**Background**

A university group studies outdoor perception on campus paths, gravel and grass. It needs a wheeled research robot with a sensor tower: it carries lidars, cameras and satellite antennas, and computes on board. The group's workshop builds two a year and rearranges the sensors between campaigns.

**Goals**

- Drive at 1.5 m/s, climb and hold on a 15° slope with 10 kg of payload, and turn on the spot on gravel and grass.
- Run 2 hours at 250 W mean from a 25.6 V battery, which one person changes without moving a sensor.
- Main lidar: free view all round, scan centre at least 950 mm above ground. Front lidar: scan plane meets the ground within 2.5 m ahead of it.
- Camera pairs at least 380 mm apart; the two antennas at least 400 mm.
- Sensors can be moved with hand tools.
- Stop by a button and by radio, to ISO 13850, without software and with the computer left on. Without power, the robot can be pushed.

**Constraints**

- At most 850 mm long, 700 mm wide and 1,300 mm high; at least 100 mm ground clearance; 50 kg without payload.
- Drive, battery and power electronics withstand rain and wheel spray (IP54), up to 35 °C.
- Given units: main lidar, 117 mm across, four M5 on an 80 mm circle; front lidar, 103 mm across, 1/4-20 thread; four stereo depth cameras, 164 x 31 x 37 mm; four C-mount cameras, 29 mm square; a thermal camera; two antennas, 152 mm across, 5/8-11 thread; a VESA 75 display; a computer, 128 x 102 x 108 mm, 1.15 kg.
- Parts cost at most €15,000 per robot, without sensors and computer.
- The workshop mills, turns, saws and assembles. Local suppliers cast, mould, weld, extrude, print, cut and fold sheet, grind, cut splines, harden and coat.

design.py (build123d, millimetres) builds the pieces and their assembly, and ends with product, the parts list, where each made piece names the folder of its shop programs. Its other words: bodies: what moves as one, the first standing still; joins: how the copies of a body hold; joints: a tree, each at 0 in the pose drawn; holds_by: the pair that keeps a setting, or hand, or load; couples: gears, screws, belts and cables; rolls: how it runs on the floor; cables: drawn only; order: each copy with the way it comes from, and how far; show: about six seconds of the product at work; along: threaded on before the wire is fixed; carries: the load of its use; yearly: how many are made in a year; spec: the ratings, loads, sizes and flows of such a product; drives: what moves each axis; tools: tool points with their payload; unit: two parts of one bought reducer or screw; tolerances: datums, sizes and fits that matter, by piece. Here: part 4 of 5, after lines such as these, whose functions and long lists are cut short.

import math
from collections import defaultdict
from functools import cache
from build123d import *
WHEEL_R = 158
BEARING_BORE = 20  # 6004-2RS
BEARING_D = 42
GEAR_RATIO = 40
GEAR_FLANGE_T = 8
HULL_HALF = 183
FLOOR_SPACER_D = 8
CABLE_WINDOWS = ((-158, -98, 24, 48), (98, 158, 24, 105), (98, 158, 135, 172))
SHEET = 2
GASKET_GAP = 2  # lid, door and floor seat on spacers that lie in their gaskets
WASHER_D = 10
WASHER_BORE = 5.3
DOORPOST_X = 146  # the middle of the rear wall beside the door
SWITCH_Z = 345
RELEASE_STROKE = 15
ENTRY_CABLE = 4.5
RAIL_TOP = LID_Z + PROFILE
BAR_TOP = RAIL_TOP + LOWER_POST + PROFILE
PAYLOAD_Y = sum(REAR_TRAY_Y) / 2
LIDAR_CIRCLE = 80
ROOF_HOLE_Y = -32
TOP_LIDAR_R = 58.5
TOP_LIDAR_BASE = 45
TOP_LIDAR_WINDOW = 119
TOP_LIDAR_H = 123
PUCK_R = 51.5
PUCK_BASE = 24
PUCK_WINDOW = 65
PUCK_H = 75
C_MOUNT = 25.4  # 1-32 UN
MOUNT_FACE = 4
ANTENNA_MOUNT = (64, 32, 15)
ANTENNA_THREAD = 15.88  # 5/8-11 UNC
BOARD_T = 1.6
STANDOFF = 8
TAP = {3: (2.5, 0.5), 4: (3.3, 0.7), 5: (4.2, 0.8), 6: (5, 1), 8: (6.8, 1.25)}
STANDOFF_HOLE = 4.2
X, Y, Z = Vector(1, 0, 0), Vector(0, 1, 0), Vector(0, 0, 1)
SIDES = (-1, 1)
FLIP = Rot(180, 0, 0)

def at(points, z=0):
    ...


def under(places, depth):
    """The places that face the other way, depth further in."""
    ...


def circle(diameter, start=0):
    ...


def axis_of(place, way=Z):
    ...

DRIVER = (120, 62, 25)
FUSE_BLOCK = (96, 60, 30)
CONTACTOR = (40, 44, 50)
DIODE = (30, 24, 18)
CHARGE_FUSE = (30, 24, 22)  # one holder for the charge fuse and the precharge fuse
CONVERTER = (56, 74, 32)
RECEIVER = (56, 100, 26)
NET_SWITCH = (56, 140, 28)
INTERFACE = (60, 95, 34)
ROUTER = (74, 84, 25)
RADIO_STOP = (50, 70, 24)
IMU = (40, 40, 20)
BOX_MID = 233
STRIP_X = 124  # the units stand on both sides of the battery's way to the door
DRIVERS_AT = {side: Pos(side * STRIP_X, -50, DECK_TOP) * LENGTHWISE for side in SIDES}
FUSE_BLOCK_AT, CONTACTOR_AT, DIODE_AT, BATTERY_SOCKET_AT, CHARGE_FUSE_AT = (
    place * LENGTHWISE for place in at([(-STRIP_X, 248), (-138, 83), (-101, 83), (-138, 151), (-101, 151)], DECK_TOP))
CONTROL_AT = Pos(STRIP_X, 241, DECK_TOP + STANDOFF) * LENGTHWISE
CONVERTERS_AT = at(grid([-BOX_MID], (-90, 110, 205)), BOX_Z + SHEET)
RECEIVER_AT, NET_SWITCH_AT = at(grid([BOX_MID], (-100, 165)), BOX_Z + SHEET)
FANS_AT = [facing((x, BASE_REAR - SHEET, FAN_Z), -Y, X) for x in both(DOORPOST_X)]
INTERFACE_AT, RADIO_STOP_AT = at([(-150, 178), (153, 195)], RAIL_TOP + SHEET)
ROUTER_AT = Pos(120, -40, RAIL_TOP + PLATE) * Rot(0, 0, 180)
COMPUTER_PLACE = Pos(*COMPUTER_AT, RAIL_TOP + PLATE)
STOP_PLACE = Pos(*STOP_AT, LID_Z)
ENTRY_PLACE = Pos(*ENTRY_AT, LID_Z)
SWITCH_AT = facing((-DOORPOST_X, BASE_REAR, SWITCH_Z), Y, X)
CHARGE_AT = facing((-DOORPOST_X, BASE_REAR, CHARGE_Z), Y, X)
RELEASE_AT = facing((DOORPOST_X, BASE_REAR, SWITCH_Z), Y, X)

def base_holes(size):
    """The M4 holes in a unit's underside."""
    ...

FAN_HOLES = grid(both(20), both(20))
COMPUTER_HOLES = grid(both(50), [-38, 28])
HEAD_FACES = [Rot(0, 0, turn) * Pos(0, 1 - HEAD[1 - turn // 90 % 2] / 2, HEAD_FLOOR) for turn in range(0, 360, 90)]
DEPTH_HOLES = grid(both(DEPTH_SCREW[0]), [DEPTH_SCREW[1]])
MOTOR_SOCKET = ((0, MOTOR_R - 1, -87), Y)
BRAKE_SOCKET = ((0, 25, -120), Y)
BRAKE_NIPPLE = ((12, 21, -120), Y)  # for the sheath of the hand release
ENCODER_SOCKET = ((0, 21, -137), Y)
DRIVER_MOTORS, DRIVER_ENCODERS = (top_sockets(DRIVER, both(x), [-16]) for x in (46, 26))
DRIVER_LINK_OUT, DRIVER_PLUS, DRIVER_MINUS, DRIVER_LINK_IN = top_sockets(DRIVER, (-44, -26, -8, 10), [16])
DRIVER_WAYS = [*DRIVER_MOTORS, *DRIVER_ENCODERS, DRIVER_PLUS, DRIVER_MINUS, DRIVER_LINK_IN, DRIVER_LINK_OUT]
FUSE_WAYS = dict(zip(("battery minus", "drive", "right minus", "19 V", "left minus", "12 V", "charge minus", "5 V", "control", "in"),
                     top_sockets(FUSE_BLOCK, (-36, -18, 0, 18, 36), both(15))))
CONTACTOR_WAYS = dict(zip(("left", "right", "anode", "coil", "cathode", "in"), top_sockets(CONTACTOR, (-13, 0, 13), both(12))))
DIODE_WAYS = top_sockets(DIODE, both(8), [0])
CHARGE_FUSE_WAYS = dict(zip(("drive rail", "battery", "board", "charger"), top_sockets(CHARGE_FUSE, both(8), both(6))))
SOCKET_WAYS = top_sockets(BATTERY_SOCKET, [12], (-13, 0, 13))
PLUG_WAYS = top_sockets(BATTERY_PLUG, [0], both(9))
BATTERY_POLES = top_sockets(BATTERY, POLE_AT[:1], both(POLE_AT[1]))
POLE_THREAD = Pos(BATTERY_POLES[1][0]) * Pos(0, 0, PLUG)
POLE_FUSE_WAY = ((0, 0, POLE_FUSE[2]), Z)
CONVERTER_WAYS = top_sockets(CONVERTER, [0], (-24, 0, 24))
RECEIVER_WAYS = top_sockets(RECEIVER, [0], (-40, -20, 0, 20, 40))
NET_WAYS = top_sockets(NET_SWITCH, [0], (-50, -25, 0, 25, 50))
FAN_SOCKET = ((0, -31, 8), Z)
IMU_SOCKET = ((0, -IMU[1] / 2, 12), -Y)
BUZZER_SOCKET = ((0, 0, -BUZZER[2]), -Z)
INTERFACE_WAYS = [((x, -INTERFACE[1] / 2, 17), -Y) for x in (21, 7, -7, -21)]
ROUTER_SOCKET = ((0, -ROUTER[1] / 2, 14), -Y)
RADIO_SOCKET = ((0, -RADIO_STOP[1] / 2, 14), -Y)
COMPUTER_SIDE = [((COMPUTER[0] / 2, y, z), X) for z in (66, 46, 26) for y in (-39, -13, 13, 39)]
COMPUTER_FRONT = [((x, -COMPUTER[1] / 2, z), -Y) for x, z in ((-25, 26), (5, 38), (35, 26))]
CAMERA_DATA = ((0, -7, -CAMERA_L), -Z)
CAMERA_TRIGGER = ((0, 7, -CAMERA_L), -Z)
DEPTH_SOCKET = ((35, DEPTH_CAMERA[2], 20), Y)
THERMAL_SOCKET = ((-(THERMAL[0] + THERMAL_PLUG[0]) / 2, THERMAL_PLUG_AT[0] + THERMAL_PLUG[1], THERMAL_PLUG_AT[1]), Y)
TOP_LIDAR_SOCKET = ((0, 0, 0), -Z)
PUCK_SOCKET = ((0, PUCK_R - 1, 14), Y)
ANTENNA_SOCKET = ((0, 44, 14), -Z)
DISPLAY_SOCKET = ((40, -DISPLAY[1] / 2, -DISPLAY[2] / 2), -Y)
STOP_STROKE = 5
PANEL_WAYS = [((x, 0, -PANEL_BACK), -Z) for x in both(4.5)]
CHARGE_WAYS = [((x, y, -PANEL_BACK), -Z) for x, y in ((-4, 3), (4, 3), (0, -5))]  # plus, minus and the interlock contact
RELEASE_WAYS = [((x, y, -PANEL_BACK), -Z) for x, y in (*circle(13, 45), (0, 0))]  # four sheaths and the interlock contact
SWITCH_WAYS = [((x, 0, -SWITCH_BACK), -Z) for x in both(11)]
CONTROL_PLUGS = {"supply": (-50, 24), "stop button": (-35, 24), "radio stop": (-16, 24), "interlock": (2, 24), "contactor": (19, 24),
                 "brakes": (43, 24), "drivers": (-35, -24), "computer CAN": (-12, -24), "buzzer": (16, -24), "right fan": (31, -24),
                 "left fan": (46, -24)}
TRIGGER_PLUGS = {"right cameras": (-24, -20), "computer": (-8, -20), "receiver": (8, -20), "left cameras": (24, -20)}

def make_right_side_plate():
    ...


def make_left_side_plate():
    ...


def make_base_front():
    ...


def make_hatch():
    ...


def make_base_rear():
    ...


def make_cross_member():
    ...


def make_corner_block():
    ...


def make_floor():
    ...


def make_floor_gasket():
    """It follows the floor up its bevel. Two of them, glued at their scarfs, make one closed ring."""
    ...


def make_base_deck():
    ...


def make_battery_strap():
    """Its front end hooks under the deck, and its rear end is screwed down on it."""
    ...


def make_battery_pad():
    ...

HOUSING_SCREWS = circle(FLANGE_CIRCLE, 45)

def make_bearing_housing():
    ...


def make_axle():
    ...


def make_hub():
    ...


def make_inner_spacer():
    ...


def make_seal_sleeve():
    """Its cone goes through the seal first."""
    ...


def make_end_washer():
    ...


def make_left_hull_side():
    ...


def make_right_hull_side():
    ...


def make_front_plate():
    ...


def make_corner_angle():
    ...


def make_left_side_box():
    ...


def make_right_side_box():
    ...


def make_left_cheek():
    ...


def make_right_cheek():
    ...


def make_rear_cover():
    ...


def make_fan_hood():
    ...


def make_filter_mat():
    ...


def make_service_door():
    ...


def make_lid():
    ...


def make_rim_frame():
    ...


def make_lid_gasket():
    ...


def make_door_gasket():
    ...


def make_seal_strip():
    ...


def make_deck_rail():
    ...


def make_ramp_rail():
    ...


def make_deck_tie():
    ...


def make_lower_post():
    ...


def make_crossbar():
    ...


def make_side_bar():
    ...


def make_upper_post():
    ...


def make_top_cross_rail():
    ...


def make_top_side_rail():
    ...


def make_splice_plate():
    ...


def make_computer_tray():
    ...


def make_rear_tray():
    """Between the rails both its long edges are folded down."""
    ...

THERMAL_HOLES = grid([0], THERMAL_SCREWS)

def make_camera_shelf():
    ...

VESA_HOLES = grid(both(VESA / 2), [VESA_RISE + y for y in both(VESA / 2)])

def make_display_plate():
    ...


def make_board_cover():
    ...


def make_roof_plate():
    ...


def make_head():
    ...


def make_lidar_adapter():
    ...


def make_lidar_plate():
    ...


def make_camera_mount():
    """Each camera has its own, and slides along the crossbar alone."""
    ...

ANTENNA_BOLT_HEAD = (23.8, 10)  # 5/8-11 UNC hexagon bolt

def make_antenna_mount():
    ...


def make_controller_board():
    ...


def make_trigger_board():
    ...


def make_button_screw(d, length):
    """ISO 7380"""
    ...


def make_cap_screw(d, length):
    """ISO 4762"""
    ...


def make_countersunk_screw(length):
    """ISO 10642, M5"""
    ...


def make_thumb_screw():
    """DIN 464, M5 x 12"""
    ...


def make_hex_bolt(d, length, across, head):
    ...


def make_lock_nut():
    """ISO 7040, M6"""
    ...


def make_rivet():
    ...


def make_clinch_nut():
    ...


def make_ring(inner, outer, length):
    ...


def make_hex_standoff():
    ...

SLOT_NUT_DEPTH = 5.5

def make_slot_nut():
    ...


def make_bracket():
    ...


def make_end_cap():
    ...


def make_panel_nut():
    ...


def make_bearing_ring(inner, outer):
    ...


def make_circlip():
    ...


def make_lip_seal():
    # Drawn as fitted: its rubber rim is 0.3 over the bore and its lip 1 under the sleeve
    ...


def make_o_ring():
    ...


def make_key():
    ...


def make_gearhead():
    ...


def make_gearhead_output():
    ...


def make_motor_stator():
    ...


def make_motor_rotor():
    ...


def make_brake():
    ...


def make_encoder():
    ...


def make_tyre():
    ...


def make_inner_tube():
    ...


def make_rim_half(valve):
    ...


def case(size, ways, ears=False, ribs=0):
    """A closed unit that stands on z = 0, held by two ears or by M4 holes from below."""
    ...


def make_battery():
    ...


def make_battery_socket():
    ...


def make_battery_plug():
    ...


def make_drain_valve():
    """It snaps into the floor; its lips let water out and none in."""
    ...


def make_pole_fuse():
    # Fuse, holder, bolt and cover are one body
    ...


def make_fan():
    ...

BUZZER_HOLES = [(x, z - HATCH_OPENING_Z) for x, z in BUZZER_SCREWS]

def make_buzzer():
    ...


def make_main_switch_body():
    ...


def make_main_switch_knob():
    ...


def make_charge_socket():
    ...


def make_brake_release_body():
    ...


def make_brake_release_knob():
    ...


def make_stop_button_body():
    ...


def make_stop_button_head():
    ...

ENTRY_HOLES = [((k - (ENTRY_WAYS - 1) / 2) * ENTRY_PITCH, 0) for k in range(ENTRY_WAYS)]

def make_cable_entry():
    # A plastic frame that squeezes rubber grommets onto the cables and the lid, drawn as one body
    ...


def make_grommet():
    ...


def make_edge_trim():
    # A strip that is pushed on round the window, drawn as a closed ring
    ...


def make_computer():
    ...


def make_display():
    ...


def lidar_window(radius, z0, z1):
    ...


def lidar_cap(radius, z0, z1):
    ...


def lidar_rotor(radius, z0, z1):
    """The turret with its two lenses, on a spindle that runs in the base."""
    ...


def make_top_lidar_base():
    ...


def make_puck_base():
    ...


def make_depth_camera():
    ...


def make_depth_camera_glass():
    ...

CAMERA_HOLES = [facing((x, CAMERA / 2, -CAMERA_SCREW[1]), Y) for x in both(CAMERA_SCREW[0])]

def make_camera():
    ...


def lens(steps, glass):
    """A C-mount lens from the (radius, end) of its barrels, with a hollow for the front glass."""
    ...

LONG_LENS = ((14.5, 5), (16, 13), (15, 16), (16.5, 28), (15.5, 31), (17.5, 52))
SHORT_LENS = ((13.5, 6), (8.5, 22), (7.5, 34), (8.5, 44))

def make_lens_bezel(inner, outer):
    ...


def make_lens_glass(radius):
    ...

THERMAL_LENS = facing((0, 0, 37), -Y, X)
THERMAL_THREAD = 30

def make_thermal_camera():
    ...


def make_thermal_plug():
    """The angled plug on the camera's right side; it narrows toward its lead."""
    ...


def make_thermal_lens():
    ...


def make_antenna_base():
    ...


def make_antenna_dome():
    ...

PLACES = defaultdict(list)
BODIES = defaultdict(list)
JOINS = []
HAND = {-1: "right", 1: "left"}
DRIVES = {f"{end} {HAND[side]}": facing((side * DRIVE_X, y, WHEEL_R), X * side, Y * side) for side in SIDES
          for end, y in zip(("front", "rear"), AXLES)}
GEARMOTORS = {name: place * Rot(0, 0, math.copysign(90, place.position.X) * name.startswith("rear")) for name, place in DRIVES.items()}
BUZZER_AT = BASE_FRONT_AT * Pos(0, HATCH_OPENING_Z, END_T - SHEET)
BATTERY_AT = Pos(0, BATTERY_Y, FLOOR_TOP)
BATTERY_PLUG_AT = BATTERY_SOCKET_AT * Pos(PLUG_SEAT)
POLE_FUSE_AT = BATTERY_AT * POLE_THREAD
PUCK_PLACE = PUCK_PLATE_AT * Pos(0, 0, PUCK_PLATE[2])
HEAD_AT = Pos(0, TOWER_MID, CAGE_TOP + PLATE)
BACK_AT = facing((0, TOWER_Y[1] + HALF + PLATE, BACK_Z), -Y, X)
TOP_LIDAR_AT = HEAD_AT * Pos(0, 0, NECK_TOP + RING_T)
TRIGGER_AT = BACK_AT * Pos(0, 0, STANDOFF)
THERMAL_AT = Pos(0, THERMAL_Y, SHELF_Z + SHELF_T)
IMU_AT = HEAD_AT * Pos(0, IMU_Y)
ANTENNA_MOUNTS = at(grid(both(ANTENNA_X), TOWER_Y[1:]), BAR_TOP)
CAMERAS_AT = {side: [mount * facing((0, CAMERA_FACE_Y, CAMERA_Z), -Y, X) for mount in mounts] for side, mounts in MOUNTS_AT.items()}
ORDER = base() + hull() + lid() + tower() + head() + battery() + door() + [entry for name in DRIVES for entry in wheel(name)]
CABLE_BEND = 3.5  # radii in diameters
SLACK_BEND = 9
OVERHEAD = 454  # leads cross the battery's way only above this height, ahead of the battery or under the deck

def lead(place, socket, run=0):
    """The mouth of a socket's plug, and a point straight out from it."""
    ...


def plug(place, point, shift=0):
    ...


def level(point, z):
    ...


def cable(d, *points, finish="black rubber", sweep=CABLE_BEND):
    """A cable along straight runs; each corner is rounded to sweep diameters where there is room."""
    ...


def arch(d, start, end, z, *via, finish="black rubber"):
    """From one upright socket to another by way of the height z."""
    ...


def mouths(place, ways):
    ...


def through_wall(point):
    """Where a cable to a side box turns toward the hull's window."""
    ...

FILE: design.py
def harness():
    red, blue, orange, grey = "#b3201c rubber", "#27508f rubber", "#e58a3c rubber", "#77777a rubber"
    fuse, relay = (dict(zip(ways, mouths(place, ways.values()))) for place, ways in ((FUSE_BLOCK_AT, FUSE_WAYS), (CONTACTOR_AT, CONTACTOR_WAYS)))
    plus, minus = lead(POLE_FUSE_AT, POLE_FUSE_WAY)[0], lead(BATTERY_AT, BATTERY_POLES[0])[0]
    pack, socket = mouths(BATTERY_PLUG_AT, PLUG_WAYS), mouths(BATTERY_SOCKET_AT, SOCKET_WAYS)
    v19, v12, v5 = (mouths(place, CONVERTER_WAYS) for place in CONVERTERS_AT)
    receiver, net = mouths(RECEIVER_AT, RECEIVER_WAYS), mouths(NET_SWITCH_AT, NET_WAYS)
    control = lambda name, shift=0: plug(CONTROL_AT, CONTROL_PLUGS[name], shift)
    switch = [lead(SWITCH_AT, way, 22) for way in SWITCH_WAYS]

    # Battery, its plug, switch, fuses, contactor and the diode across it
    runs = [arch(6, plus, pack[1], 360, finish=red), arch(6, minus, pack[0], 345),
            cable(6, socket[2], level(socket[2], SWITCH_Z), *switch[0][::-1], finish=red), arch(6, socket[0], fuse["battery minus"], 284),
            cable(6, *switch[1], level(switch[1][1], 305), level(fuse["in"], 275), fuse["in"], finish=red),
            arch(6, fuse["drive"], relay["in"], 300, (-162, 150), finish=red),
            arch(3, fuse["control"], control("supply"), OVERHEAD, finish=red), arch(4, control("contactor"), relay["coil"], OVERHEAD + 24)]
    runs += [arch(3.5, start, relay[name], 280, finish=red) for start, name in zip(mouths(DIODE_AT, DIODE_WAYS), ("anode", "cathode"))]
    for k, (way, name, shift) in enumerate(((v19[0], "19 V", 0), (v12[0], "12 V", 20), (v5[0], "5 V", 0))):
        runs.append(arch(4, fuse[name], way, 424 + 6 * k, through_wall(way + Y * shift), finish=red))

    # Charging, on the battery's side of the main switch
    charge = [lead(CHARGE_AT, way, 11) for way in CHARGE_WAYS]
    holder = dict(zip(CHARGE_FUSE_WAYS, mouths(CHARGE_FUSE_AT, CHARGE_FUSE_WAYS.values())))
    z = charge[0][0].Z
    runs += [arch(3, socket[1], holder["battery"], 256, finish=red),
             cable(3, *charge[0], (-150, 190, z), level(holder["charger"], z), holder["charger"], finish=red),
             cable(3, *charge[1], (-122, charge[1][1].Y, z), level(fuse["charge minus"], z), fuse["charge minus"])]
    riser, end = Vector(-98, charge[2][1].Y, charge[2][1].Z), control("interlock", -2)
    runs.append(cable(3, *charge[2], riser, level(riser, OVERHEAD + 5), level(end, OVERHEAD + 5), end))

    # Precharge: a short lead from the contactor's load stud to its fuse, and a thin one on to the last pin of the board's contactor plug
    start, end, z = holder["board"], control("contactor", 5), OVERHEAD + 10
    riser = Vector(-102, start.Y)
    runs += [arch(3, relay["anode"] - X * 3.5, holder["drive rail"], 292, finish=red),
             cable(2, start, level(start, 270), level(riser, 295), level(riser, z), level(end, z), end, finish=red)]

    # Drivers: power from the contactor; logic supply, both stop channels and CAN from the controller board
    port = lambda side, way: lead(DRIVERS_AT[side], way)[0]
    ahead = lambda x, y: ((x, y), (port(1, DRIVER_PLUS).X - 18, y))
    runs += [arch(6, relay["right"], port(-1, DRIVER_PLUS), 300, (-158, -30), finish=red),
             arch(6, fuse["right minus"], port(-1, DRIVER_MINUS), 312, (-94, 200), (-94, 50)),
             arch(6, relay["left"], port(1, DRIVER_PLUS), 322, *ahead(-126, -146), finish=red),
             arch(6, fuse["left minus"], port(1, DRIVER_MINUS), 330, *ahead(-112, -134)),
             arch(5, control("drivers"), port(1, DRIVER_LINK_IN), 296, (126, 170), finish=blue),
             arch(5, port(1, DRIVER_LINK_OUT), port(-1, DRIVER_LINK_IN), 290, (95, -126), (-100, -126), finish=blue)]

    # Gearmotors: motor and encoder to the driver on their side, brake to the controller board, sheath to the hand release
    release = [lead(RELEASE_AT, way, 16) for way in RELEASE_WAYS]
    for k, side in enumerate(SIDES):
        front, rear = (GEARMOTORS[f"{end} {HAND[side]}"] for end in ("front", "rear"))
        for d, way, ways, z, x, y, finish in ((6, MOTOR_SOCKET, DRIVER_MOTORS, 266, STRIP_X, 156, orange),
                                              (4, ENCODER_SOCKET, DRIVER_ENCODERS, 280, 106, 135, blue)):
            start, end, riser = lead(rear, way)[0], port(side, ways[1]), Vector(side * x, sum(CABLE_WINDOWS[0][2:]) / 2, WHEEL_R)
            runs += [arch(d, lead(front, way)[0], port(side, ways[0]), z, finish=finish),
                     cable(d, start, (start.X, y, WHEEL_R), (riser.X, y, WHEEL_R), riser, level(riser, z), level(end, z), end, finish=finish)]
        x, y = 110 + 6 * k, 157 + 8 * k
        end = control("brakes", 5 * k - 7.5)
        runs.append(arch(3, lead(front, BRAKE_SOCKET)[0], end, 358 + 5 * k, (x + 12, -140), (x + 12, end.Y)))
        start, end, z = lead(rear, BRAKE_SOCKET, 14), control("brakes", 5 * k + 2.5), 268 + 5 * k
        runs.append(cable(3, *start, (start[0].X + 25, y, 184), (x, y, 184), (x, y, z), (x + 14, end.Y, z), level(end, z), end))
        start, end, lane = lead(front, BRAKE_NIPPLE)[0], release[3 - k][::-1], DOORPOST_X - 12 * side
        runs.append(cable(4, start, level(start, end[0].Z), (lane, start.Y + 25, end[0].Z), (lane, 240, end[0].Z), *end, finish=grey,
                          sweep=SLACK_BEND))
        start, end, riser = lead(rear, BRAKE_NIPPLE, 40), release[k][::-1], Vector(145 - 7 * side, 146)
        runs.append(cable(4, *start, level(riser, start[0].Z), level(riser, end[0].Z), (lane, 240, end[0].Z), *end, finish=grey,
                          sweep=SLACK_BEND))
    start, end = release[4], control("interlock", 2)
    runs.append(cable(3, *start, (108, start[1].Y, SWITCH_Z), (108, end.Y + 12, SWITCH_Z), level(end, 300), end))

    # Stop button (a two-core lead for each channel), fans and buzzer
    for k, way in enumerate(PANEL_WAYS):
        start, end, z = lead(STOP_PLACE, way)[0], control("stop button", 3.75 - 5 * k), 430 + 4 * k
        runs.append(arch(3, start, end, z, (start.X + 4, end.Y), finish=red))
    for side, place in zip(SIDES, FANS_AT):
        start, end = lead(place, FAN_SOCKET, 14), control(f"{HAND[side]} fan")
        riser = Vector(113 + 11 * side, start[1].Y, start[1].Z)
        over = [(-riser.X, riser.Y, riser.Z), (-riser.X, riser.Y, OVERHEAD + 26), level(riser, OVERHEAD + 26)] if side < 0 else [riser]
        runs.append(cable(3, *start, *over, level(riser, 250), level(end, 250), end))
    buzzer, end = lead(BUZZER_AT, BUZZER_SOCKET, 19), control("buzzer")
    runs.append(cable(3, *buzzer, level(buzzer[1], 310), (160, -150, 310), (160, end.Y, 310), level(end, 280), end))

    # Between the side boxes
    runs += [arch(4, v12[2], net[0], OVERHEAD + 15, through_wall(v12[2]), through_wall(net[0]), finish=red),
             arch(3, v5[1], receiver[0], OVERHEAD + 19, through_wall(v5[1]), through_wall(receiver[0]), finish=red),
             arch(4, receiver[1], net[1], 420, (BOX_MID + 20, 0), finish=blue)]

    # Through the cable entry: from the unit above, down the way, to the unit below
    entry = [(ENTRY_PLACE * Pos(*point)).position for point in ENTRY_HOLES]
    interface = [lead(INTERFACE_AT, way, run) for way, run in zip(INTERFACE_WAYS, (40.5, 52, 28, 28))]
    front = [lead(COMPUTER_PLACE, way, run) for way, run in zip(COMPUTER_FRONT, (42, 31, 20))]
    trigger = {name: [(TRIGGER_AT * Pos(x, y - run, BOARD_T + 2.5)).position for run in (0, 60)] for name, (x, y) in TRIGGER_PLUGS.items()}
    antennas = [lead(mount * Pos(0, 0, ANTENNA_MOUNT[2]), ANTENNA_SOCKET, 24) for mount in ANTENNA_MOUNTS]
    above = [interface[0], interface[1] + [(-10, interface[1][1].Y, 548)], lead(ROUTER_AT, ROUTER_SOCKET, 20),
             *(way + [(hole.X, way[1].Y, way[1].Z)] for way, hole in zip(front[::-1], entry[3:])), lead(RADIO_STOP_AT, RADIO_SOCKET, 20),
             *antennas,
             trigger["receiver"] + [(8, 8, 702), (45, 8, 615)]]
    below = (v12[1], net[2], net[3], control("computer CAN"), net[4], v19[1], control("radio stop"), *receiver[2:])
    finishes = (red, blue, blue, "black rubber", orange, "black rubber", "black rubber", "black rubber", "black rubber", "black rubber")
    rises = (0, 0, 5, 10, 20, 5, 25, -22, -17, -12)
    for route, hole, end, finish, rise in zip(above, entry, below, finishes, rises):
        z = OVERHEAD + rise
        turn = [(*through_wall(end), z)] if abs(end.X) > HULL_HALF else []
        runs.append(cable(ENTRY_CABLE, *route, level(hole, Vector(route[-1]).Z), level(hole, z), *turn, level(end, z), end, finish=finish))

    # Sensors to the computer's side, each down a lane of its own
    lanes = [lead(COMPUTER_PLACE, way, 16 + 10 * (k // 4))[::-1] for k, way in enumerate(COMPUTER_SIDE)]
    drops = [(HEAD_AT * Pos(x, y + ROOF_HOLE_Y)).position for x, y in ((8, -10), (12, 4), (-8, 10), (-12, -4), (2, 13), (0, 0))]
    for face, drop, lane in zip(HEAD_FACES, drops, lanes):
        start = lead(HEAD_AT * face, DEPTH_SOCKET, 16)
        runs.append(cable(4, *start, level(drop, start[0].Z), level(drop, 865), level(lane[0], 745), *lane))
    for k, (side, camera) in enumerate((side, camera) for side in SIDES for camera in CAMERAS_AT[side]):
        outer, lane = k % 2, lanes[4 + k]
        start, low = lead(camera, CAMERA_DATA, 15 + 12 * outer), BAR_TOP + 5
        runs.append(cable(4, *start, (side * 172, start[1].Y, low), (side * 60, start[1].Y, low), level(lane[0], low - 20), *lane))
        start, end = lead(camera, CAMERA_TRIGGER, 32 + 6 * outer), [point + X * (3.2 * outer - 1.6) * side
                                                                    for point in trigger[f"{HAND[side]} cameras"]]
        loop = [(side * 245, start[1].Y, 758 + 14 * outer), (side * 150, -60, 758 + 14 * outer),
                (side * 130, 5, low + 15)] if side < 0 else [(side * 172, start[1].Y, low), (side * 150, 15 + 5 * outer, low)]
        runs.append(cable(3, *start, *loop, (end[1].X, 15, end[1].Z), *end[::-1], sweep=SLACK_BEND if side < 0 else CABLE_BEND))
    start = lead(THERMAL_AT, THERMAL_SOCKET, 20)
    runs.append(cable(4, *start, level(start[1], 710), level(lanes[8][0], 660), *lanes[8]))
    start = lead(IMU_AT, IMU_SOCKET, 1)[0]
    runs.append(cable(3, start, level(drops[4], start.Z), level(drops[4], 865), level(lanes[9][0], 745), *lanes[9]))
    runs.append(cable(4, *trigger["computer"], level(lanes[10][0], trigger["computer"][1].Z), *lanes[10]))
    start = lead(BACK_AT, DISPLAY_SOCKET, 70)
    runs.append(cable(4, *start, level(lanes[11][0], start[1].Z), *lanes[11]))

    # Lidars to their interface box
    start = lead(TOP_LIDAR_AT, TOP_LIDAR_SOCKET, 25)
    runs.append(cable(6, *start, level(drops[5], 935), level(drops[5], 865), (42, -15, 745), (42, -15, 600), (42, 104, 600),
                      level(interface[3][1], 600), *interface[3][::-1]))
    start = lead(PUCK_PLACE, PUCK_SOCKET, 38)
    runs.append(cable(6, *start, (5, -150, 650), (14, -100, 715), (55, -60, 715), (55, 0, 585), (55, 94, 585),
                      level(interface[2][1], 585), *interface[2][::-1], sweep=SLACK_BEND))
    return runs


# ---------------------------------------------------------------- assembly

def placed(piece, shape):
    return [place * shape for place in PLACES[piece]]


if __name__ == "__main__":
    assembly = Compound(children=[
        *placed("Right side plate", make_right_side_plate()),  # Right side plate
        *placed("Left side plate", make_left_side_plate()),  # Left side plate
        *placed("Base front", make_base_front()),  # Base front
        *placed("Hatch", make_hatch()),  # Hatch
        *placed("Base rear", make_base_rear()),  # Base rear
        *placed("Cross member", make_cross_member()),  # Cross member
        *placed("Corner block", make_corner_block()),  # Corner block
        *placed("Floor", make_floor()),  # Floor
        *placed("Floor gasket", make_floor_gasket()),  # Floor gasket
        *placed("Base deck", make_base_deck()),  # Base deck
        *placed("Battery strap", make_battery_strap()),  # Battery strap
        *placed("Battery pad", make_battery_pad()),  # Battery pad
        *placed("Bearing housing", make_bearing_housing()),  # Bearing housing
        *placed("Axle", make_axle()),  # Axle
        *placed("Hub", make_hub()),  # Hub
        *placed("Inner spacer", make_inner_spacer()),  # Inner spacer
        *placed("Seal sleeve", make_seal_sleeve()),  # Seal sleeve
        *placed("End washer", make_end_washer()),  # End washer
        *placed("Left hull side", make_left_hull_side()),  # Left hull side
        *placed("Right hull side", make_right_hull_side()),  # Right hull side
        *placed("Front plate", make_front_plate()),  # Front plate
        *placed("Corner angle", make_corner_angle()),  # Corner angle
        *placed("Left side box", make_left_side_box()),  # Left side box
        *placed("Right side box", make_right_side_box()),  # Right side box
        *placed("Left cheek", make_left_cheek()),  # Left cheek
        *placed("Right cheek", make_right_cheek()),  # Right cheek
        *placed("Rear cover", make_rear_cover()),  # Rear cover
        *placed("Service door", make_service_door()),  # Service door
        *placed("Lid", make_lid()),  # Lid
        *placed("Rim frame", make_rim_frame()),  # Rim frame
        *placed("Lid gasket", make_lid_gasket()),  # Lid gasket
        *placed("Fan hood", make_fan_hood()),  # Fan hood
        *placed("Filter mat", make_filter_mat()),  # Filter mat
        *placed("Door gasket", make_door_gasket()),  # Door gasket
        *placed("Seal strip", make_seal_strip()),  # Seal strip
        *placed("Deck rail", make_deck_rail()),  # Deck rail
        *placed("Ramp rail", make_ramp_rail()),  # Ramp rail
        *placed("Deck tie", make_deck_tie()),  # Deck tie
        *placed("Lower post", make_lower_post()),  # Lower post
        *placed("Crossbar", make_crossbar()),  # Crossbar
        *placed("Side bar", make_side_bar()),  # Side bar
        *placed("Upper post", make_upper_post()),  # Upper post
        *placed("Top cross rail", make_top_cross_rail()),  # Top cross rail
        *placed("Top side rail", make_top_side_rail()),  # Top side rail
        *placed("Splice plate", make_splice_plate()),  # Splice plate
        *placed("Computer tray", make_computer_tray()),  # Computer tray
        *placed("Rear tray", make_rear_tray()),  # Rear tray
        *placed("Camera shelf", make_camera_shelf()),  # Camera shelf
        *placed("Display plate", make_display_plate()),  # Display plate
        *placed("Roof plate", make_roof_plate()),  # Roof plate
        *placed("Board cover", make_board_cover()),  # Board cover
        *placed("Head", make_head()),  # Head
        *placed("Camera mount", make_camera_mount()),  # Camera mount
        *placed("Antenna mount", make_antenna_mount()),  # Antenna mount
        *placed("Lidar plate", make_lidar_plate()),  # Lidar plate
        *placed("Lidar adapter", make_lidar_adapter()),  # Lidar adapter
        *placed("Controller board", make_controller_board()),  # Controller board
        *placed("Trigger board", make_trigger_board()),  # Trigger board
        *placed("Button screw M3x5, thread lock", make_button_screw(3, 5)),  # Button screw M3x5, thread lock
        *placed("Button screw M3x6, thread lock", make_button_screw(3, 6)),  # Button screw M3x6, thread lock
        *placed("Button screw M3x8, thread lock", make_button_screw(3, 8)),  # Button screw M3x8, thread lock
        *placed("Button screw M4x6, thread lock", make_button_screw(4, 6)),  # Button screw M4x6, thread lock
        *placed("Button screw M4x8, thread lock", make_button_screw(4, 8)),  # Button screw M4x8, thread lock
        *placed("Button screw M4x12, thread lock", make_button_screw(4, 12)),  # Button screw M4x12, thread lock
        *placed("Button screw M5x8, thread lock", make_button_screw(5, 8)),  # Button screw M5x8, thread lock
        *placed("Button screw M5x10, thread lock", make_button_screw(5, 10)),  # Button screw M5x10, thread lock
        *placed("Button screw M5x12, thread lock", make_button_screw(5, 12)),  # Button screw M5x12, thread lock
        *placed("Button screw M5x16, thread lock", make_button_screw(5, 16)),  # Button screw M5x16, thread lock
        *placed("Button screw M5x20, thread lock", make_button_screw(5, 20)),  # Button screw M5x20, thread lock
        *placed("Button screw M6x30, thread lock", make_button_screw(6, 30)),  # Button screw M6x30, thread lock
        *placed("Cap screw M5x8, thread lock", make_cap_screw(5, 8)),  # Cap screw M5x8, thread lock
        *placed("Cap screw M5x10, thread lock", make_cap_screw(5, 10)),  # Cap screw M5x10, thread lock
        *placed("Cap screw M5x12, thread lock", make_cap_screw(5, 12)),  # Cap screw M5x12, thread lock
        *placed("Cap screw M5x20, thread lock", make_cap_screw(5, 20)),  # Cap screw M5x20, thread lock
        *placed("Axle screw, thread lock", make_cap_screw(8, 20)),  # Axle screw, thread lock
        *placed("Countersunk screw M5x16, thread lock", make_countersunk_screw(16)),  # Countersunk screw M5x16, thread lock
        *placed("Wheel bolt, thread lock", make_hex_bolt(8, 16, 13, 5.3)),  # Wheel bolt, thread lock
        *placed("Rim bolt", make_hex_bolt(6, 12, 10, 4)),  # Rim bolt
        *placed("Rim nut", make_lock_nut()),  # Rim nut
        *placed("Rivet", make_rivet()),  # Rivet
        *placed("Clinch nut", make_clinch_nut()),  # Clinch nut
        *placed("Clinch standoff", make_ring(3, STANDOFF_HOLE, STANDOFF)),  # Clinch standoff
        *placed("Bearing inner ring", make_bearing_ring(BEARING_BORE, 27)),  # Bearing inner ring
        *placed("Bearing outer ring", make_bearing_ring(27.2, BEARING_D)),  # Bearing outer ring
        *placed("Gasket spacer", make_ring(WASHER_BORE, WASHER_D, GASKET_GAP)),  # Gasket spacer
        *placed("Floor spacer", make_ring(WASHER_BORE, FLOOR_SPACER_D, GASKET_GAP)),  # Floor spacer
        *placed("Thumb screw", make_thumb_screw()),  # Thumb screw
        *placed("Drain valve", make_drain_valve()),  # Drain valve
        *placed("Lidar screw, thread lock", make_cap_screw(6.35, 16)),  # Lidar screw, thread lock
        *placed("Antenna bolt, thread lock", make_hex_bolt(ANTENNA_THREAD, 19, *ANTENNA_BOLT_HEAD)),  # Antenna bolt, thread lock
        *placed("Hex standoff", make_hex_standoff()),  # Hex standoff
        *placed("Slot nut", make_slot_nut()),  # Slot nut
        *placed("Corner bracket", make_bracket()),  # Corner bracket
        *placed("End cap", make_end_cap()),  # End cap
        *placed("Panel nut", make_panel_nut()),  # Panel nut
        *placed("Circlip", make_circlip()),  # Circlip
        *placed("Lip seal", make_lip_seal()),  # Lip seal
        *placed("O-ring", make_o_ring()),  # O-ring
        *placed("Hub key", make_key()),  # Hub key
        *placed("Gearhead", make_gearhead()),  # Gearhead
        *placed("Gearhead output", make_gearhead_output()),  # Gearhead output
        *placed("Motor stator", make_motor_stator()),  # Motor stator
        *placed("Motor rotor", make_motor_rotor()),  # Motor rotor
        *placed("Brake", make_brake()),  # Brake
        *placed("Encoder", make_encoder()),  # Encoder
        *placed("Tyre", make_tyre()),  # Tyre
        *placed("Inner tube", make_inner_tube()),  # Inner tube
        *placed("Outer rim half", make_rim_half(valve=True)),  # Outer rim half
        *placed("Inner rim half", make_rim_half(valve=False)),  # Inner rim half
        *placed("Battery", make_battery()),  # Battery
        *placed("Battery socket", make_battery_socket()),  # Battery socket
        *placed("Battery plug", make_battery_plug()),  # Battery plug
        *placed("Pole fuse", make_pole_fuse()),  # Pole fuse
        *placed("Motor driver", case(DRIVER, DRIVER_WAYS, True, 10)),  # Motor driver
        *placed("Fuse block", case(FUSE_BLOCK, FUSE_WAYS.values(), True)),  # Fuse block
        *placed("Contactor", case(CONTACTOR, CONTACTOR_WAYS.values(), True)),  # Contactor
        *placed("Bypass diode", case(DIODE, DIODE_WAYS, True)),  # Bypass diode
        *placed("Charge fuse", case(CHARGE_FUSE, CHARGE_FUSE_WAYS.values(), True)),  # Charge fuse
        *placed("19 V converter", case(CONVERTER, CONVERTER_WAYS[:2], ribs=9)),  # 19 V converter
        *placed("12 V converter", case(CONVERTER, CONVERTER_WAYS, ribs=9)),  # 12 V converter
        *placed("5 V converter", case(CONVERTER, CONVERTER_WAYS[:2], ribs=9)),  # 5 V converter
        *placed("Satellite receiver", case(RECEIVER, RECEIVER_WAYS)),  # Satellite receiver
        *placed("Network switch", case(NET_SWITCH, NET_WAYS)),  # Network switch
        *placed("Fan", make_fan()),  # Fan
        *placed("Buzzer", make_buzzer()),  # Buzzer
        *placed("Main switch body", make_main_switch_body()),  # Main switch body
        *placed("Main switch knob", make_main_switch_knob()),  # Main switch knob
        *placed("Charge socket", make_charge_socket()),  # Charge socket
        *placed("Brake release body", make_brake_release_body()),  # Brake release body
        *placed("Brake release knob", make_brake_release_knob()),  # Brake release knob
        *placed("Stop button body", make_stop_button_body()),  # Stop button body
        *placed("Stop button head", make_stop_button_head()),  # Stop button head
        *placed("Cable entry", make_cable_entry()),  # Cable entry
        *placed("Grommet", make_grommet()),  # Grommet
        *placed("Edge trim", make_edge_trim()),  # Edge trim
        *placed("Computer", make_computer()),  # Computer
        *placed("Lidar interface box", case(INTERFACE, INTERFACE_WAYS)),  # Lidar interface box
        *placed("Router", case(ROUTER, [ROUTER_SOCKET])),  # Router
        *placed("Radio stop receiver", case(RADIO_STOP, [RADIO_SOCKET])),  # Radio stop receiver
        *placed("Inertial unit", case(IMU, [IMU_SOCKET])),  # Inertial unit
        *placed("Display", make_display()),  # Display
        *placed("Top lidar base", make_top_lidar_base()),  # Top lidar base
        *placed("Top lidar window", lidar_window(TOP_LIDAR_R - 1, TOP_LIDAR_BASE, TOP_LIDAR_WINDOW)),  # Top lidar window
        *placed("Top lidar cap", lidar_cap(TOP_LIDAR_R - 1, TOP_LIDAR_WINDOW, TOP_LIDAR_H)),  # Top lidar cap
        *placed("Top lidar rotor", lidar_rotor(TOP_LIDAR_R, TOP_LIDAR_BASE, TOP_LIDAR_WINDOW)),  # Top lidar rotor
        *placed("Front lidar base", make_puck_base()),  # Front lidar base
        *placed("Front lidar window", lidar_window(PUCK_R - 0.5, PUCK_BASE, PUCK_WINDOW)),  # Front lidar window
        *placed("Front lidar cap", lidar_cap(PUCK_R, PUCK_WINDOW, PUCK_H)),  # Front lidar cap
        *placed("Front lidar rotor", lidar_rotor(PUCK_R, PUCK_BASE, PUCK_WINDOW)),  # Front lidar rotor
        *placed("Depth camera", make_depth_camera()),  # Depth camera
        *placed("Depth camera glass", make_depth_camera_glass()),  # Depth camera glass
        *placed("Camera", make_camera()),  # Camera
        *placed("Long lens", lens(LONG_LENS, 10)),  # Long lens
        *placed("Long lens bezel", make_lens_bezel(11, 17.5)),  # Long lens bezel
        *placed("Long lens glass", make_lens_glass(10)),  # Long lens glass
        *placed("Short lens", lens(SHORT_LENS, 3.5)),  # Short lens
        *placed("Short lens bezel", make_lens_bezel(4.5, 8.5)),  # Short lens bezel
        *placed("Short lens glass", make_lens_glass(3.5)),  # Short lens glass
        *placed("Thermal camera", make_thermal_camera()),  # Thermal camera
        *placed("Thermal camera plug", make_thermal_plug()),  # Thermal camera plug
        *placed("Thermal lens", make_thermal_lens()),  # Thermal lens
        *placed("Thermal lens glass", make_lens_glass(15)),  # Thermal lens glass
        *placed("Antenna base", make_antenna_base()),  # Antenna base
        *placed("Antenna dome", make_antenna_dome()),  # Antenna dome
    ])


def made(folder, material, finish):
    return {"folder": folder, "material": material, "finish": finish}


def threads(places, d, length, pitch=None, male=False):
    return [{"male": male, "d": d, "pitch": pitch or TAP[d][1], "from": list(p.position), "to": list((p * Pos(0, 0, -length)).position)}
            for p in places]


def bought(name, finish, grams, threads=(), **words):
    return {"bought": name, "finish": finish, "grams": grams, **({"threads": threads} if threads else {}), **words}


BLACK = "#161616 paint"
ANODISED = "#2a2829 anodised"
PRINTED = "#262628 plastic"
CASE = "#1d1d1f plastic"
SILVER = "#b7b8b8 paint"
FOAM = "black rubber"
STEEL = "stainless steel"
GEARMOTOR = ("brushless motor 24 V 200 W 4000 rpm with planetary gearhead 40:1, splined shaft, spring brake 0.4 N m with Bowden release, "
             "and encoder 1024 lines, IP54")
BATTERY_CONNECTOR = "keyed two-pole battery plug and socket 60 V 120 A"
WHEEL = "pneumatic wheel 4.00-5 with split rim, tube and block tyre"
TOP_LIDAR = "128-line spinning lidar with motor and angle encoder, 12 V 27 W"
FRONT_LIDAR = "16-line spinning lidar with motor and angle encoder, 12 V 8 W"
DEPTH_UNIT = "stereo depth camera, USB 3, 5 V 2 W"
THERMAL_UNIT = "thermal camera with lens, USB 5 V 2.5 W"
ANTENNA = "GNSS survey antenna, 5/8-11 thread"
STOP_BUTTON = "emergency stop button 22 mm, latching, two normally closed contacts, 24 V 2 A"
BRAKE_RELEASE = "locking pull knob 22 mm for four Bowden cables, with a contact that opens when it is pulled"
MAIN_SWITCH = "rotary battery main switch 48 V 100 A, on and off"
LIDARS = {"top lidar": (TOP_LIDAR_AT, 0.03), "front lidar": (PUCK_PLACE, 0.02)}
WHEEL_JOINTS = [f"{name} wheel" for name in DRIVES]

product = {
    "name": "Outdoor wheeled research robot with sensor tower",
    "yearly": 2,
    "pieces": {
        "Right side plate": made("right_side_plate", "aluminium 6061-T6", BLACK),
        "Left side plate": made("left_side_plate", "aluminium 6061-T6", BLACK),
        "Base front": made("base_front", "aluminium 6061-T6", BLACK),
        "Hatch": made("hatch", "aluminium 5052-H32", BLACK),
        "Base rear": made("base_rear", "aluminium 6061-T6", BLACK),
        "Cross member": made("cross_member", "aluminium 6061-T6", "aluminium"),
        "Corner block": made("corner_block", "aluminium 6061-T6", "aluminium"),
        "Floor": made("floor", "aluminium 5052-H32", BLACK),
        "Floor gasket": made("floor_gasket", "foam", FOAM),
        "Base deck": made("base_deck", "aluminium 6061-T6", BLACK),
        "Battery strap": made("battery_strap", "aluminium 5052-H32", "aluminium"),
        "Battery pad": made("battery_pad", "foam", FOAM),
        "Bearing housing": made("bearing_housing", "aluminium 6061-T6", ANODISED),
        "Axle": made("axle", "steel C45", "zinc steel"),
        "Hub": made("hub", "aluminium 7075-T6", ANODISED),
        "Inner spacer": made("inner_spacer", "stainless steel 303", STEEL),
        "Seal sleeve": made("seal_sleeve", "stainless steel 420", STEEL),
        "End washer": made("end_washer", "stainless steel 303", STEEL),
        "Left hull side": made("left_hull_side", "aluminium 5052-H32", BLACK),
        "Right hull side": made("right_hull_side", "aluminium 5052-H32", BLACK),
        "Front plate": made("front_plate", "aluminium 5052-H32", BLACK),
        "Corner angle": made("corner_angle", "aluminium 6063-T6", "aluminium"),
        "Left side box": made("left_side_box", "aluminium 5052-H32", BLACK),
        "Right side box": made("right_side_box", "aluminium 5052-H32", BLACK),
        "Left cheek": made("left_cheek", "aluminium 5052-H32", BLACK),
        "Right cheek": made("right_cheek", "aluminium 5052-H32", BLACK),
        "Rear cover": made("rear_cover", "aluminium 5052-H32", BLACK),
        "Service door": made("service_door", "aluminium 5052-H32", BLACK),
        "Lid": made("lid", "aluminium 5052-H32", BLACK),
        "Rim frame": made("rim_frame", "aluminium 5052-H32", BLACK),
        "Lid gasket": made("lid_gasket", "foam", FOAM),
        "Fan hood": made("fan_hood", "PA12", PRINTED),
        "Filter mat": made("filter_mat", "foam", FOAM),
        "Door gasket": made("door_gasket", "foam", FOAM),
        "Seal strip": made("seal_strip", "foam", FOAM),
        "Deck rail": made("deck_rail", "aluminium 6063-T6", ANODISED),
        "Ramp rail": made("ramp_rail", "aluminium 6063-T6", ANODISED),
        "Deck tie": made("deck_tie", "aluminium 6063-T6", ANODISED),
        "Lower post": made("lower_post", "aluminium 6063-T6", ANODISED),
        "Crossbar": made("crossbar", "aluminium 6063-T6", ANODISED),
        "Side bar": made("side_bar", "aluminium 6063-T6", ANODISED),
        "Upper post": made("upper_post", "aluminium 6063-T6", ANODISED),
        "Top cross rail": made("top_cross_rail", "aluminium 6063-T6", ANODISED),
        "Top side rail": made("top_side_rail", "aluminium 6063-T6", ANODISED),
        "Splice plate": made("splice_plate", "aluminium 5052-H32", BLACK),
        "Computer tray": made("computer_tray", "aluminium 5052-H32", BLACK),
        "Rear tray": made("rear_tray", "aluminium 5052-H32", BLACK),
        "Camera shelf": made("camera_shelf", "aluminium 5052-H32", BLACK),
        "Display plate": made("display_plate", "aluminium 5052-H32", BLACK),
        "Roof plate": made("roof_plate", "aluminium 5052-H32", BLACK),
        "Board cover": made("board_cover", "PA12", PRINTED),
        "Head": made("head", "PA12", PRINTED),
        "Camera mount": made("camera_mount", "PA12", PRINTED),
        "Antenna mount": made("antenna_mount", "PA12", PRINTED),
        "Lidar plate": made("lidar_plate", "PA12", "#6b6862 plastic"),
        "Lidar adapter": made("lidar_adapter", "aluminium 6061-T6", "#d5122f anodised"),
        "Controller board": made("controller_board", "FR4", "green plastic"),
        "Trigger board": made("trigger_board", "FR4", "green plastic"),
        "Button screw M3x5, thread lock": {"bought": "ISO7380 M3x5", "finish": STEEL},
        "Button screw M3x6, thread lock": {"bought": "ISO7380 M3x6", "finish": STEEL},
        "Button screw M3x8, thread lock": {"bought": "ISO7380 M3x8", "finish": STEEL},
        "Button screw M4x6, thread lock": {"bought": "ISO7380 M4x6", "finish": STEEL},
        "Button screw M4x8, thread lock": {"bought": "ISO7380 M4x8", "finish": STEEL},
        "Button screw M4x12, thread lock": {"bought": "ISO7380 M4x12", "finish": STEEL},
        "Button screw M5x8, thread lock": {"bought": "ISO7380 M5x8", "finish": STEEL},
        "Button screw M5x10, thread lock": {"bought": "ISO7380 M5x10", "finish": STEEL},
        "Button screw M5x12, thread lock": {"bought": "ISO7380 M5x12", "finish": STEEL},
        "Button screw M5x16, thread lock": {"bought": "ISO7380 M5x16", "finish": STEEL},

        "Button screw M5x20, thread lock": {"bought": "ISO7380 M5x20", "finish": STEEL},
        "Button screw M6x30, thread lock": {"bought": "ISO7380 M6x30", "finish": STEEL},
        "Cap screw M5x8, thread lock": {"bought": "ISO4762 M5x8", "finish": STEEL},
        "Cap screw M5x10, thread lock": {"bought": "ISO4762 M5x10", "finish": STEEL},
        "Cap screw M5x12, thread lock": {"bought": "ISO4762 M5x12", "finish": STEEL},
        "Cap screw M5x20, thread lock": {"bought": "ISO4762 M5x20", "finish": STEEL},
        "Axle screw, thread lock": {"bought": "ISO4762 M8x20", "finish": STEEL},
        "Countersunk screw M5x16, thread lock": {"bought": "ISO10642 M5x16", "finish": STEEL},
        "Wheel bolt, thread lock": {"bought": "ISO4017 M8x16", "finish": STEEL},
        "Rim bolt": {"bought": "ISO4017 M6x12", "finish": "zinc steel"},
        "Rim nut": {"bought": "ISO7040 M6", "finish": "zinc steel"},
        "Rivet": {"bought": "RIVET 4x4", "finish": "aluminium"},
        "Clinch nut": {"bought": "CLINCH M5", "finish": STEEL},
        "Clinch standoff": {"bought": "STANDOFF M3x8", "finish": STEEL},
        "Bearing inner ring": {"bought": "BEARING 6004", "finish": "steel"},
        "Bearing outer ring": {"bought": "BEARING 6004", "finish": "steel"},
        "Gasket spacer": bought("spacer washer 5.3 x 10 x 2", STEEL, 0.9, material="stainless steel 304"),
        "Floor spacer": bought("spacer washer 5.3 x 8 x 2", STEEL, 0.45, material="stainless steel 304"),
        "Thumb screw": bought("knurled thumb screw DIN 464 M5 x 12 with locking patch", STEEL, 16, threads([Pos()], 5, 12, male=True),
                              material="stainless steel 303"),
        "Drain valve": bought("one-way drain valve EPDM for a 12 hole in 3 mm plate", "black rubber", 1, material="rubber EPDM"),
        "Lidar screw, thread lock": bought("socket cap screw 1/4-20 UNC x 5/8", STEEL, 5, threads([Pos()], 6.35, 16, 1.27, True),
                                           material="stainless steel 304"),
        "Antenna bolt, thread lock": bought("hexagon bolt 5/8-11 UNC x 3/4", STEEL, 62, threads([Pos()], ANTENNA_THREAD, 19, 2.31, True),
                                            material="stainless steel 304"),
        "Hex standoff": bought("hexagon standoff M3 x 8, male and female", STEEL, 2,
                               threads([Pos()], 3, 6, male=True) + threads([Pos(0, 0, STANDOFF)], 3, 6), material="stainless steel 303"),
        "Slot nut": bought("slot nut M5 for slot 6", "zinc steel", 2.5, threads([Pos(0, 0, -0.5)], 5, SLOT_NUT_DEPTH - 0.5),
                           material="mild steel S235"),
        "Corner bracket": bought("die-cast corner bracket 20 x 20 for slot 6", "aluminium", 7, material="aluminium A380"),
        "End cap": bought("end cap for profile 20 x 20", CASE, 1.5, material="PA6"),
        "Panel nut": bought("panel nut M22 x 1.5", CASE, 3, threads([Pos(0, 0, 5)], 22, 5, 1.5), material="PA6-GF30"),
        "Circlip": bought("internal circlip DIN 472 42 x 1.75", "blackened steel", 5, material="spring steel", flexible=True),
        "Lip seal": bought("radial shaft seal DIN 3760 A 25 x 40 x 7 NBR", "black rubber", 9, material="rubber NBR"),
        "O-ring": {"bought": "ORING 49x2", "finish": "black rubber", "material": "rubber NBR"},
        "Hub key": bought("parallel key DIN 6885 A 6 x 6 x 22", "steel", 6, material="steel C45"),
        "Gearhead": bought(GEARMOTOR, "steel", 520, threads(at(HOUSING_SCREWS), 6, GEAR_FLANGE_T)),
        "Gearhead output": bought(GEARMOTOR, "steel", 230),
        "Motor stator": bought(GEARMOTOR, BLACK, 480),
        "Motor rotor": bought(GEARMOTOR, "steel", 200),
        "Brake": bought(GEARMOTOR, "zinc steel", 190),
        "Encoder": bought(GEARMOTOR, CASE, 30),
        "Tyre": bought(WHEEL, "#2b2a2b rubber", 1050, material="rubber NR"),
        "Inner tube": bought(WHEEL, "black rubber", 200, material="rubber"),
        "Outer rim half": bought(WHEEL, BLACK, 270, material="steel DC01"),
        "Inner rim half": bought(WHEEL, BLACK, 270, material="steel DC01"),
        "Battery": bought("LiFePO4 battery 25.6 V 30 Ah with protection board (BMS, 100 A), thermistor, pole caps and carrying handle",
                          "#24406e plastic", 6600, threads([POLE_THREAD], 8, 12)),
        "Battery socket": bought(BATTERY_CONNECTOR, "#8d8d90 plastic", 55),
        "Battery plug": bought(BATTERY_CONNECTOR, "#8d8d90 plastic", 40),
        "Pole fuse": bought("battery pole fuse 58 V 80 A with M8 stud and cover", "#b3201c plastic", 50,
                            threads([Pos()], 8, 10, male=True)),
        "Motor driver": bought("two-channel brushless motor driver 24 V, 2 x 20 A peak, with CAN, encoder inputs, its own logic supply and "
                               "two safe torque off inputs", "#30343a paint", 330),
        "Fuse block": bought("fuse block 32 V 100 A for one bolted and five blade fuses, with negative bar and cover", CASE, 220),
        "Contactor": bought("DC contactor 100 A with mirror contact, coil 24 V 4 W", CASE, 190),
        "Bypass diode": bought("Schottky diode module 100 V 80 A with insulated base", CASE, 30),
        "Charge fuse": bought("blade fuses 32 V, 15 A and 1 A, in a covered two-way holder with separate terminals", CASE, 30),
        "19 V converter": bought("DC converter 24 V to 19 V 8 A", "aluminium", 220, threads(under(at(base_holes(CONVERTER)), 0), 4, 8)),
        "12 V converter": bought("DC converter 24 V to 12 V 8 A", "aluminium", 220, threads(under(at(base_holes(CONVERTER)), 0), 4, 8)),
        "5 V converter": bought("DC converter 24 V to 5 V 5 A", "aluminium", 200, threads(under(at(base_holes(CONVERTER)), 0), 4, 8)),
        "Satellite receiver": bought("dual-antenna RTK GNSS receiver 5 V 3 W", "#7a1f1f paint", 160,
                                     threads(under(at(base_holes(RECEIVER)), 0), 4, 8)),
        "Network switch": bought("five-port gigabit switch with PoE, 12 V 12 W", "#30343a paint", 260,
                                 threads(under(at(base_holes(NET_SWITCH)), 0), 4, 8)),
        "Fan": bought("fan 50 x 50, IP55, 24 V 2 W", CASE, 35, threads(under(at(FAN_HOLES), 0), 4, 8)),
        "Buzzer": bought("warning buzzer 24 V 0.5 W", CASE, 20, threads(at(BUZZER_HOLES), 3, 7)),
        "Main switch body": bought(MAIN_SWITCH, CASE, 150),
        "Main switch knob": bought(MAIN_SWITCH, "#b3201c plastic", 20),
        "Charge socket": bought("charge socket 30 V 15 A with cap, touch-proof poles and a contact that the plug opens", CASE, 35,
                                threads([Pos()], 22, 12, 1.5, True)),
        "Brake release body": bought(BRAKE_RELEASE, "zinc steel", 60, threads([Pos()], 22, 12, 1.5, True)),
        "Brake release knob": bought(BRAKE_RELEASE, CASE, 25),
        "Stop button body": bought(STOP_BUTTON, "#e8c21a plastic", 40, threads([Pos()], 22, 12, 1.5, True)),
        "Stop button head": bought(STOP_BUTTON, "#c81e1e plastic", 15),
        "Cable entry": bought("split cable entry frame with ten grommets", "black rubber", 45, material="PA6"),
        "Grommet": bought("cable grommet EPDM for a 44 hole in 3 mm plate", "black rubber", 4, material="rubber EPDM"),
        "Edge trim": bought("edge trim EPDM for 2 mm sheet, 530 long", "black rubber", 7, material="rubber EPDM"),
        "Computer": bought("fan-cooled GPU computer 19 V 90 W", "#33343a paint", 1150, threads(under(at(COMPUTER_HOLES), 0), 4, 8)),
        "Lidar interface box": bought("two-channel lidar interface box with fused supply terminals 12 V 5 A and Ethernet", "#4a4a4e paint",
                                      160, threads(under(at(base_holes(INTERFACE)), 0), 4, 8)),
        "Router": bought("wireless router, PoE 5 W", CASE, 130, threads(under(at(base_holes(ROUTER)), 0), 4, 8)),
        "Radio stop receiver": bought("radio emergency stop receiver, IP54 with its plug, 24 V 1 W with two safety relays 3 A", CASE, 90,
                                      threads(under(at(base_holes(RADIO_STOP)), 0), 4, 8)),
        "Inertial unit": bought("inertial measurement unit, USB 5 V 0.5 W", "#d9731a paint", 45,
                                threads(under(at(base_holes(IMU)), 0), 4, 8)),
        "Display": bought("8 inch touch display, USB-C 5 V 6 W, VESA 75", CASE, 420, threads(at(VESA_HOLES), 4, 8)),
        "Top lidar base": bought(TOP_LIDAR, "#46474b paint", 750, threads(under(at(circle(LIDAR_CIRCLE)), 0), 5, 10)),
        "Top lidar window": bought(TOP_LIDAR, "#0a1220 plastic", 80),
        "Top lidar cap": bought(TOP_LIDAR, "#2e2f33 paint", 100),
        "Top lidar rotor": bought(TOP_LIDAR, CASE, 600),
        "Front lidar base": bought(FRONT_LIDAR, SILVER, 380, threads([FLIP], 6.35, 8, 1.27)),
        "Front lidar window": bought(FRONT_LIDAR, "#0b0c0b plastic", 40),
        "Front lidar cap": bought(FRONT_LIDAR, SILVER, 110),
        "Front lidar rotor": bought(FRONT_LIDAR, CASE, 300),
        "Depth camera": bought(DEPTH_UNIT, BLACK, 210, threads(under(at(DEPTH_HOLES), 0), 4, 8)),
        "Depth camera glass": bought(DEPTH_UNIT, "#56626e plastic", 15, material="glass"),
        "Camera": bought("industrial camera 29 x 29, C-mount, USB 3, 5 V 3 W", BLACK, 40,
                         threads(CAMERA_HOLES, 3, 5) + threads([Pos(0, 0, MOUNT_FACE + 0.5)], C_MOUNT, 4.5, 0.79)),
        "Long lens": bought("C-mount lens 8 mm", BLACK, 90, threads([Pos()], C_MOUNT, 4, 0.79, True)),
        "Long lens bezel": bought("C-mount lens 8 mm", "#8d8a86 paint", 2),
        "Long lens glass": bought("C-mount lens 8 mm", "#1d2733 plastic", 1, material="glass"),
        "Short lens": bought("C-mount lens 4 mm", BLACK, 35, threads([Pos()], C_MOUNT, 4, 0.79, True)),
        "Short lens bezel": bought("C-mount lens 4 mm", "#8d8a86 paint", 2),
        "Short lens glass": bought("C-mount lens 4 mm", "#1d2733 plastic", 0.05, material="glass"),
        "Thermal camera": bought(THERMAL_UNIT, SILVER, 230,
                                 threads(under(at(THERMAL_HOLES), 0), 5, 8) + threads([THERMAL_LENS], THERMAL_THREAD, 6, 0.5)),
        "Thermal camera plug": bought(THERMAL_UNIT, CASE, 12),
        "Thermal lens": bought(THERMAL_UNIT, "#3a3a3c paint", 70, threads([Pos()], THERMAL_THREAD, 5, 0.5, True)),
        "Thermal lens glass": bought(THERMAL_UNIT, "#a9c2a4 plastic", 10, material="glass"),
        "Antenna base": bought(ANTENNA, "#b9b4a4 paint", 260, threads([FLIP], ANTENNA_THREAD, 18, 2.31)),
        "Antenna dome": bought(ANTENNA, "#f1efe9 plastic", 110),
    },
    "bodies": {"chassis": ["Floor-1"], **{body: names for body, names in BODIES.items() if body != "chassis"}},
    "joins": JOINS,
    "joints": [*({"name": f"{name} {part}", "type": "hinge", "on": "chassis", "moves": f"{name} {part}", "at": list(place.position),
                  "axis": list(X)}
                 for name, place in DRIVES.items() for part in ("wheel", "rotor")),
               *({"name": name, "type": "hinge", "on": "chassis", "moves": f"{name} rotor", "at": list(place.position),
                  "axis": list(axis_of(place))} for name, (place, _) in LIDARS.items()),
               {"name": "main switch", "type": "hinge", "on": "chassis", "moves": "main switch", "at": list(SWITCH_AT.position),
                "axis": list(Y), "range": [0, 90], "holds_by": ["Main switch knob-1", "Main switch body-1"]},
               {"name": "stop button", "type": "slide", "on": "chassis", "moves": "stop button", "at": list(STOP_PLACE.position),
                "axis": list(Z), "range": [-STOP_STROKE, 0], "holds_by": ["Stop button head-1", "Stop button body-1"]},
               {"name": "brake release", "type": "slide", "on": "chassis", "moves": "brake release", "at": list(RELEASE_AT.position),
                "axis": list(Y), "range": [0, RELEASE_STROKE], "holds_by": ["Brake release knob-1", "Brake release body-1"]}],
    "couples": [{"follows": f"{name} rotor", "drive": f"{name} wheel", "ratio": GEAR_RATIO,
                 "between": [f"Motor rotor-{k}", f"Gearhead output-{k}"], "unit": True} for k, name in enumerate(DRIVES, 1)],
    # 0.48 N m at the motor x 40 x 0.8; a turn on the spot with payload takes 13 N m; the driver holds the peak to 25 N m
    "drives": [*({"joint": joint, "by": [f"Motor stator-{k}", f"Motor rotor-{k}"], "rated": 15, "peak": 25, "speed": 600, "brake": True}
                 for k, joint in enumerate(WHEEL_JOINTS, 1)),
               *({"joint": name, "by": [f"{name.capitalize()} base-1", f"{name.capitalize()} rotor-1"], "rated": torque, "peak": 2 * torque,
                  "speed": 3600} for name, (_, torque) in LIDARS.items())],
    "rolls": {"along": list(-Y), "wheels": [[joint, f"Tyre-{k}"] for k, joint in enumerate(WHEEL_JOINTS, 1)]},
    "tools": [{"on": "Rear tray-1", "at": [0, PAYLOAD_Y, RAIL_TOP + SHEET], "payload_kg": 10}],
    # Battery rail, 25.6 V, 90 A at most: battery (BMS 100 A) - 80 A pole fuse - battery plug - main switch - fuse block, whose
    #   negative bar is the one common ground.
    # Charging, 10 A: charge socket - 15 A charge fuse - battery socket, ahead of the main switch, so the robot charges while it is off.
    # Drive rail, 25.6 V, slow 60 A fuse: contactor - two drivers, 2 x 20 A peak each; a motor and an encoder lead from each gearmotor to
    #   the driver on its side. The bypass diode across the contactor returns braking current to the battery; the board precharges the
    #   rail through 100 ohms, and closes the contactor at 90%. The lead by which it precharges and reads the rail joins the contactor's
    #   load stud through a 1 A fuse, in the second way of the charge fuse's holder.
    # Control rail, 25.6 V, 5 A fuse: controller board - contactor coil, four brakes, the drivers' logic, both fans, buzzer, radio stop;
    #   CAN to drivers and computer. No two unlike plugs on the board fit each other.
    # Stop channel A: stop button - radio stop - charge socket's contact - hand release's contact - contactor coil, precharge and the
    #   drivers' first safe torque off input.
    # Stop channel B: second contacts of stop button and radio stop - all four brake coils and the drivers' second safe torque off input.
    # The board's heartbeat switches lie in series with coil and brakes; it compares both channels, the mirror contact and the drive rail.
    # With no power, the hand release on the rear wall opens all four brakes through its sheaths, and the robot can be pushed.
    # 19 V 8 A, behind a 10 A fuse: computer, whose USB ports feed and read the depth, stereo and thermal cameras, inertial unit, display
    #   and trigger board.
    # 12 V 8 A, behind a 5 A fuse: lidar interface box (one lead to each lidar) and network switch (PoE to the router).
    # 5 V 5 A, behind a 2 A fuse: satellite receiver (coax to both antennas, pulse to the trigger board).
    "cables": harness(),
    "order": ORDER,
    "show": [{"move": {"roll": 700, "top lidar": 1080, "front lidar": 1080}, "seconds": 2.5},
             {"move": {"top lidar": 1800, "front lidar": 1800}, "seconds": 1, "steady": True},
             {"move": {"roll": 0, "top lidar": 2880, "front lidar": 2880}, "seconds": 2.5}],
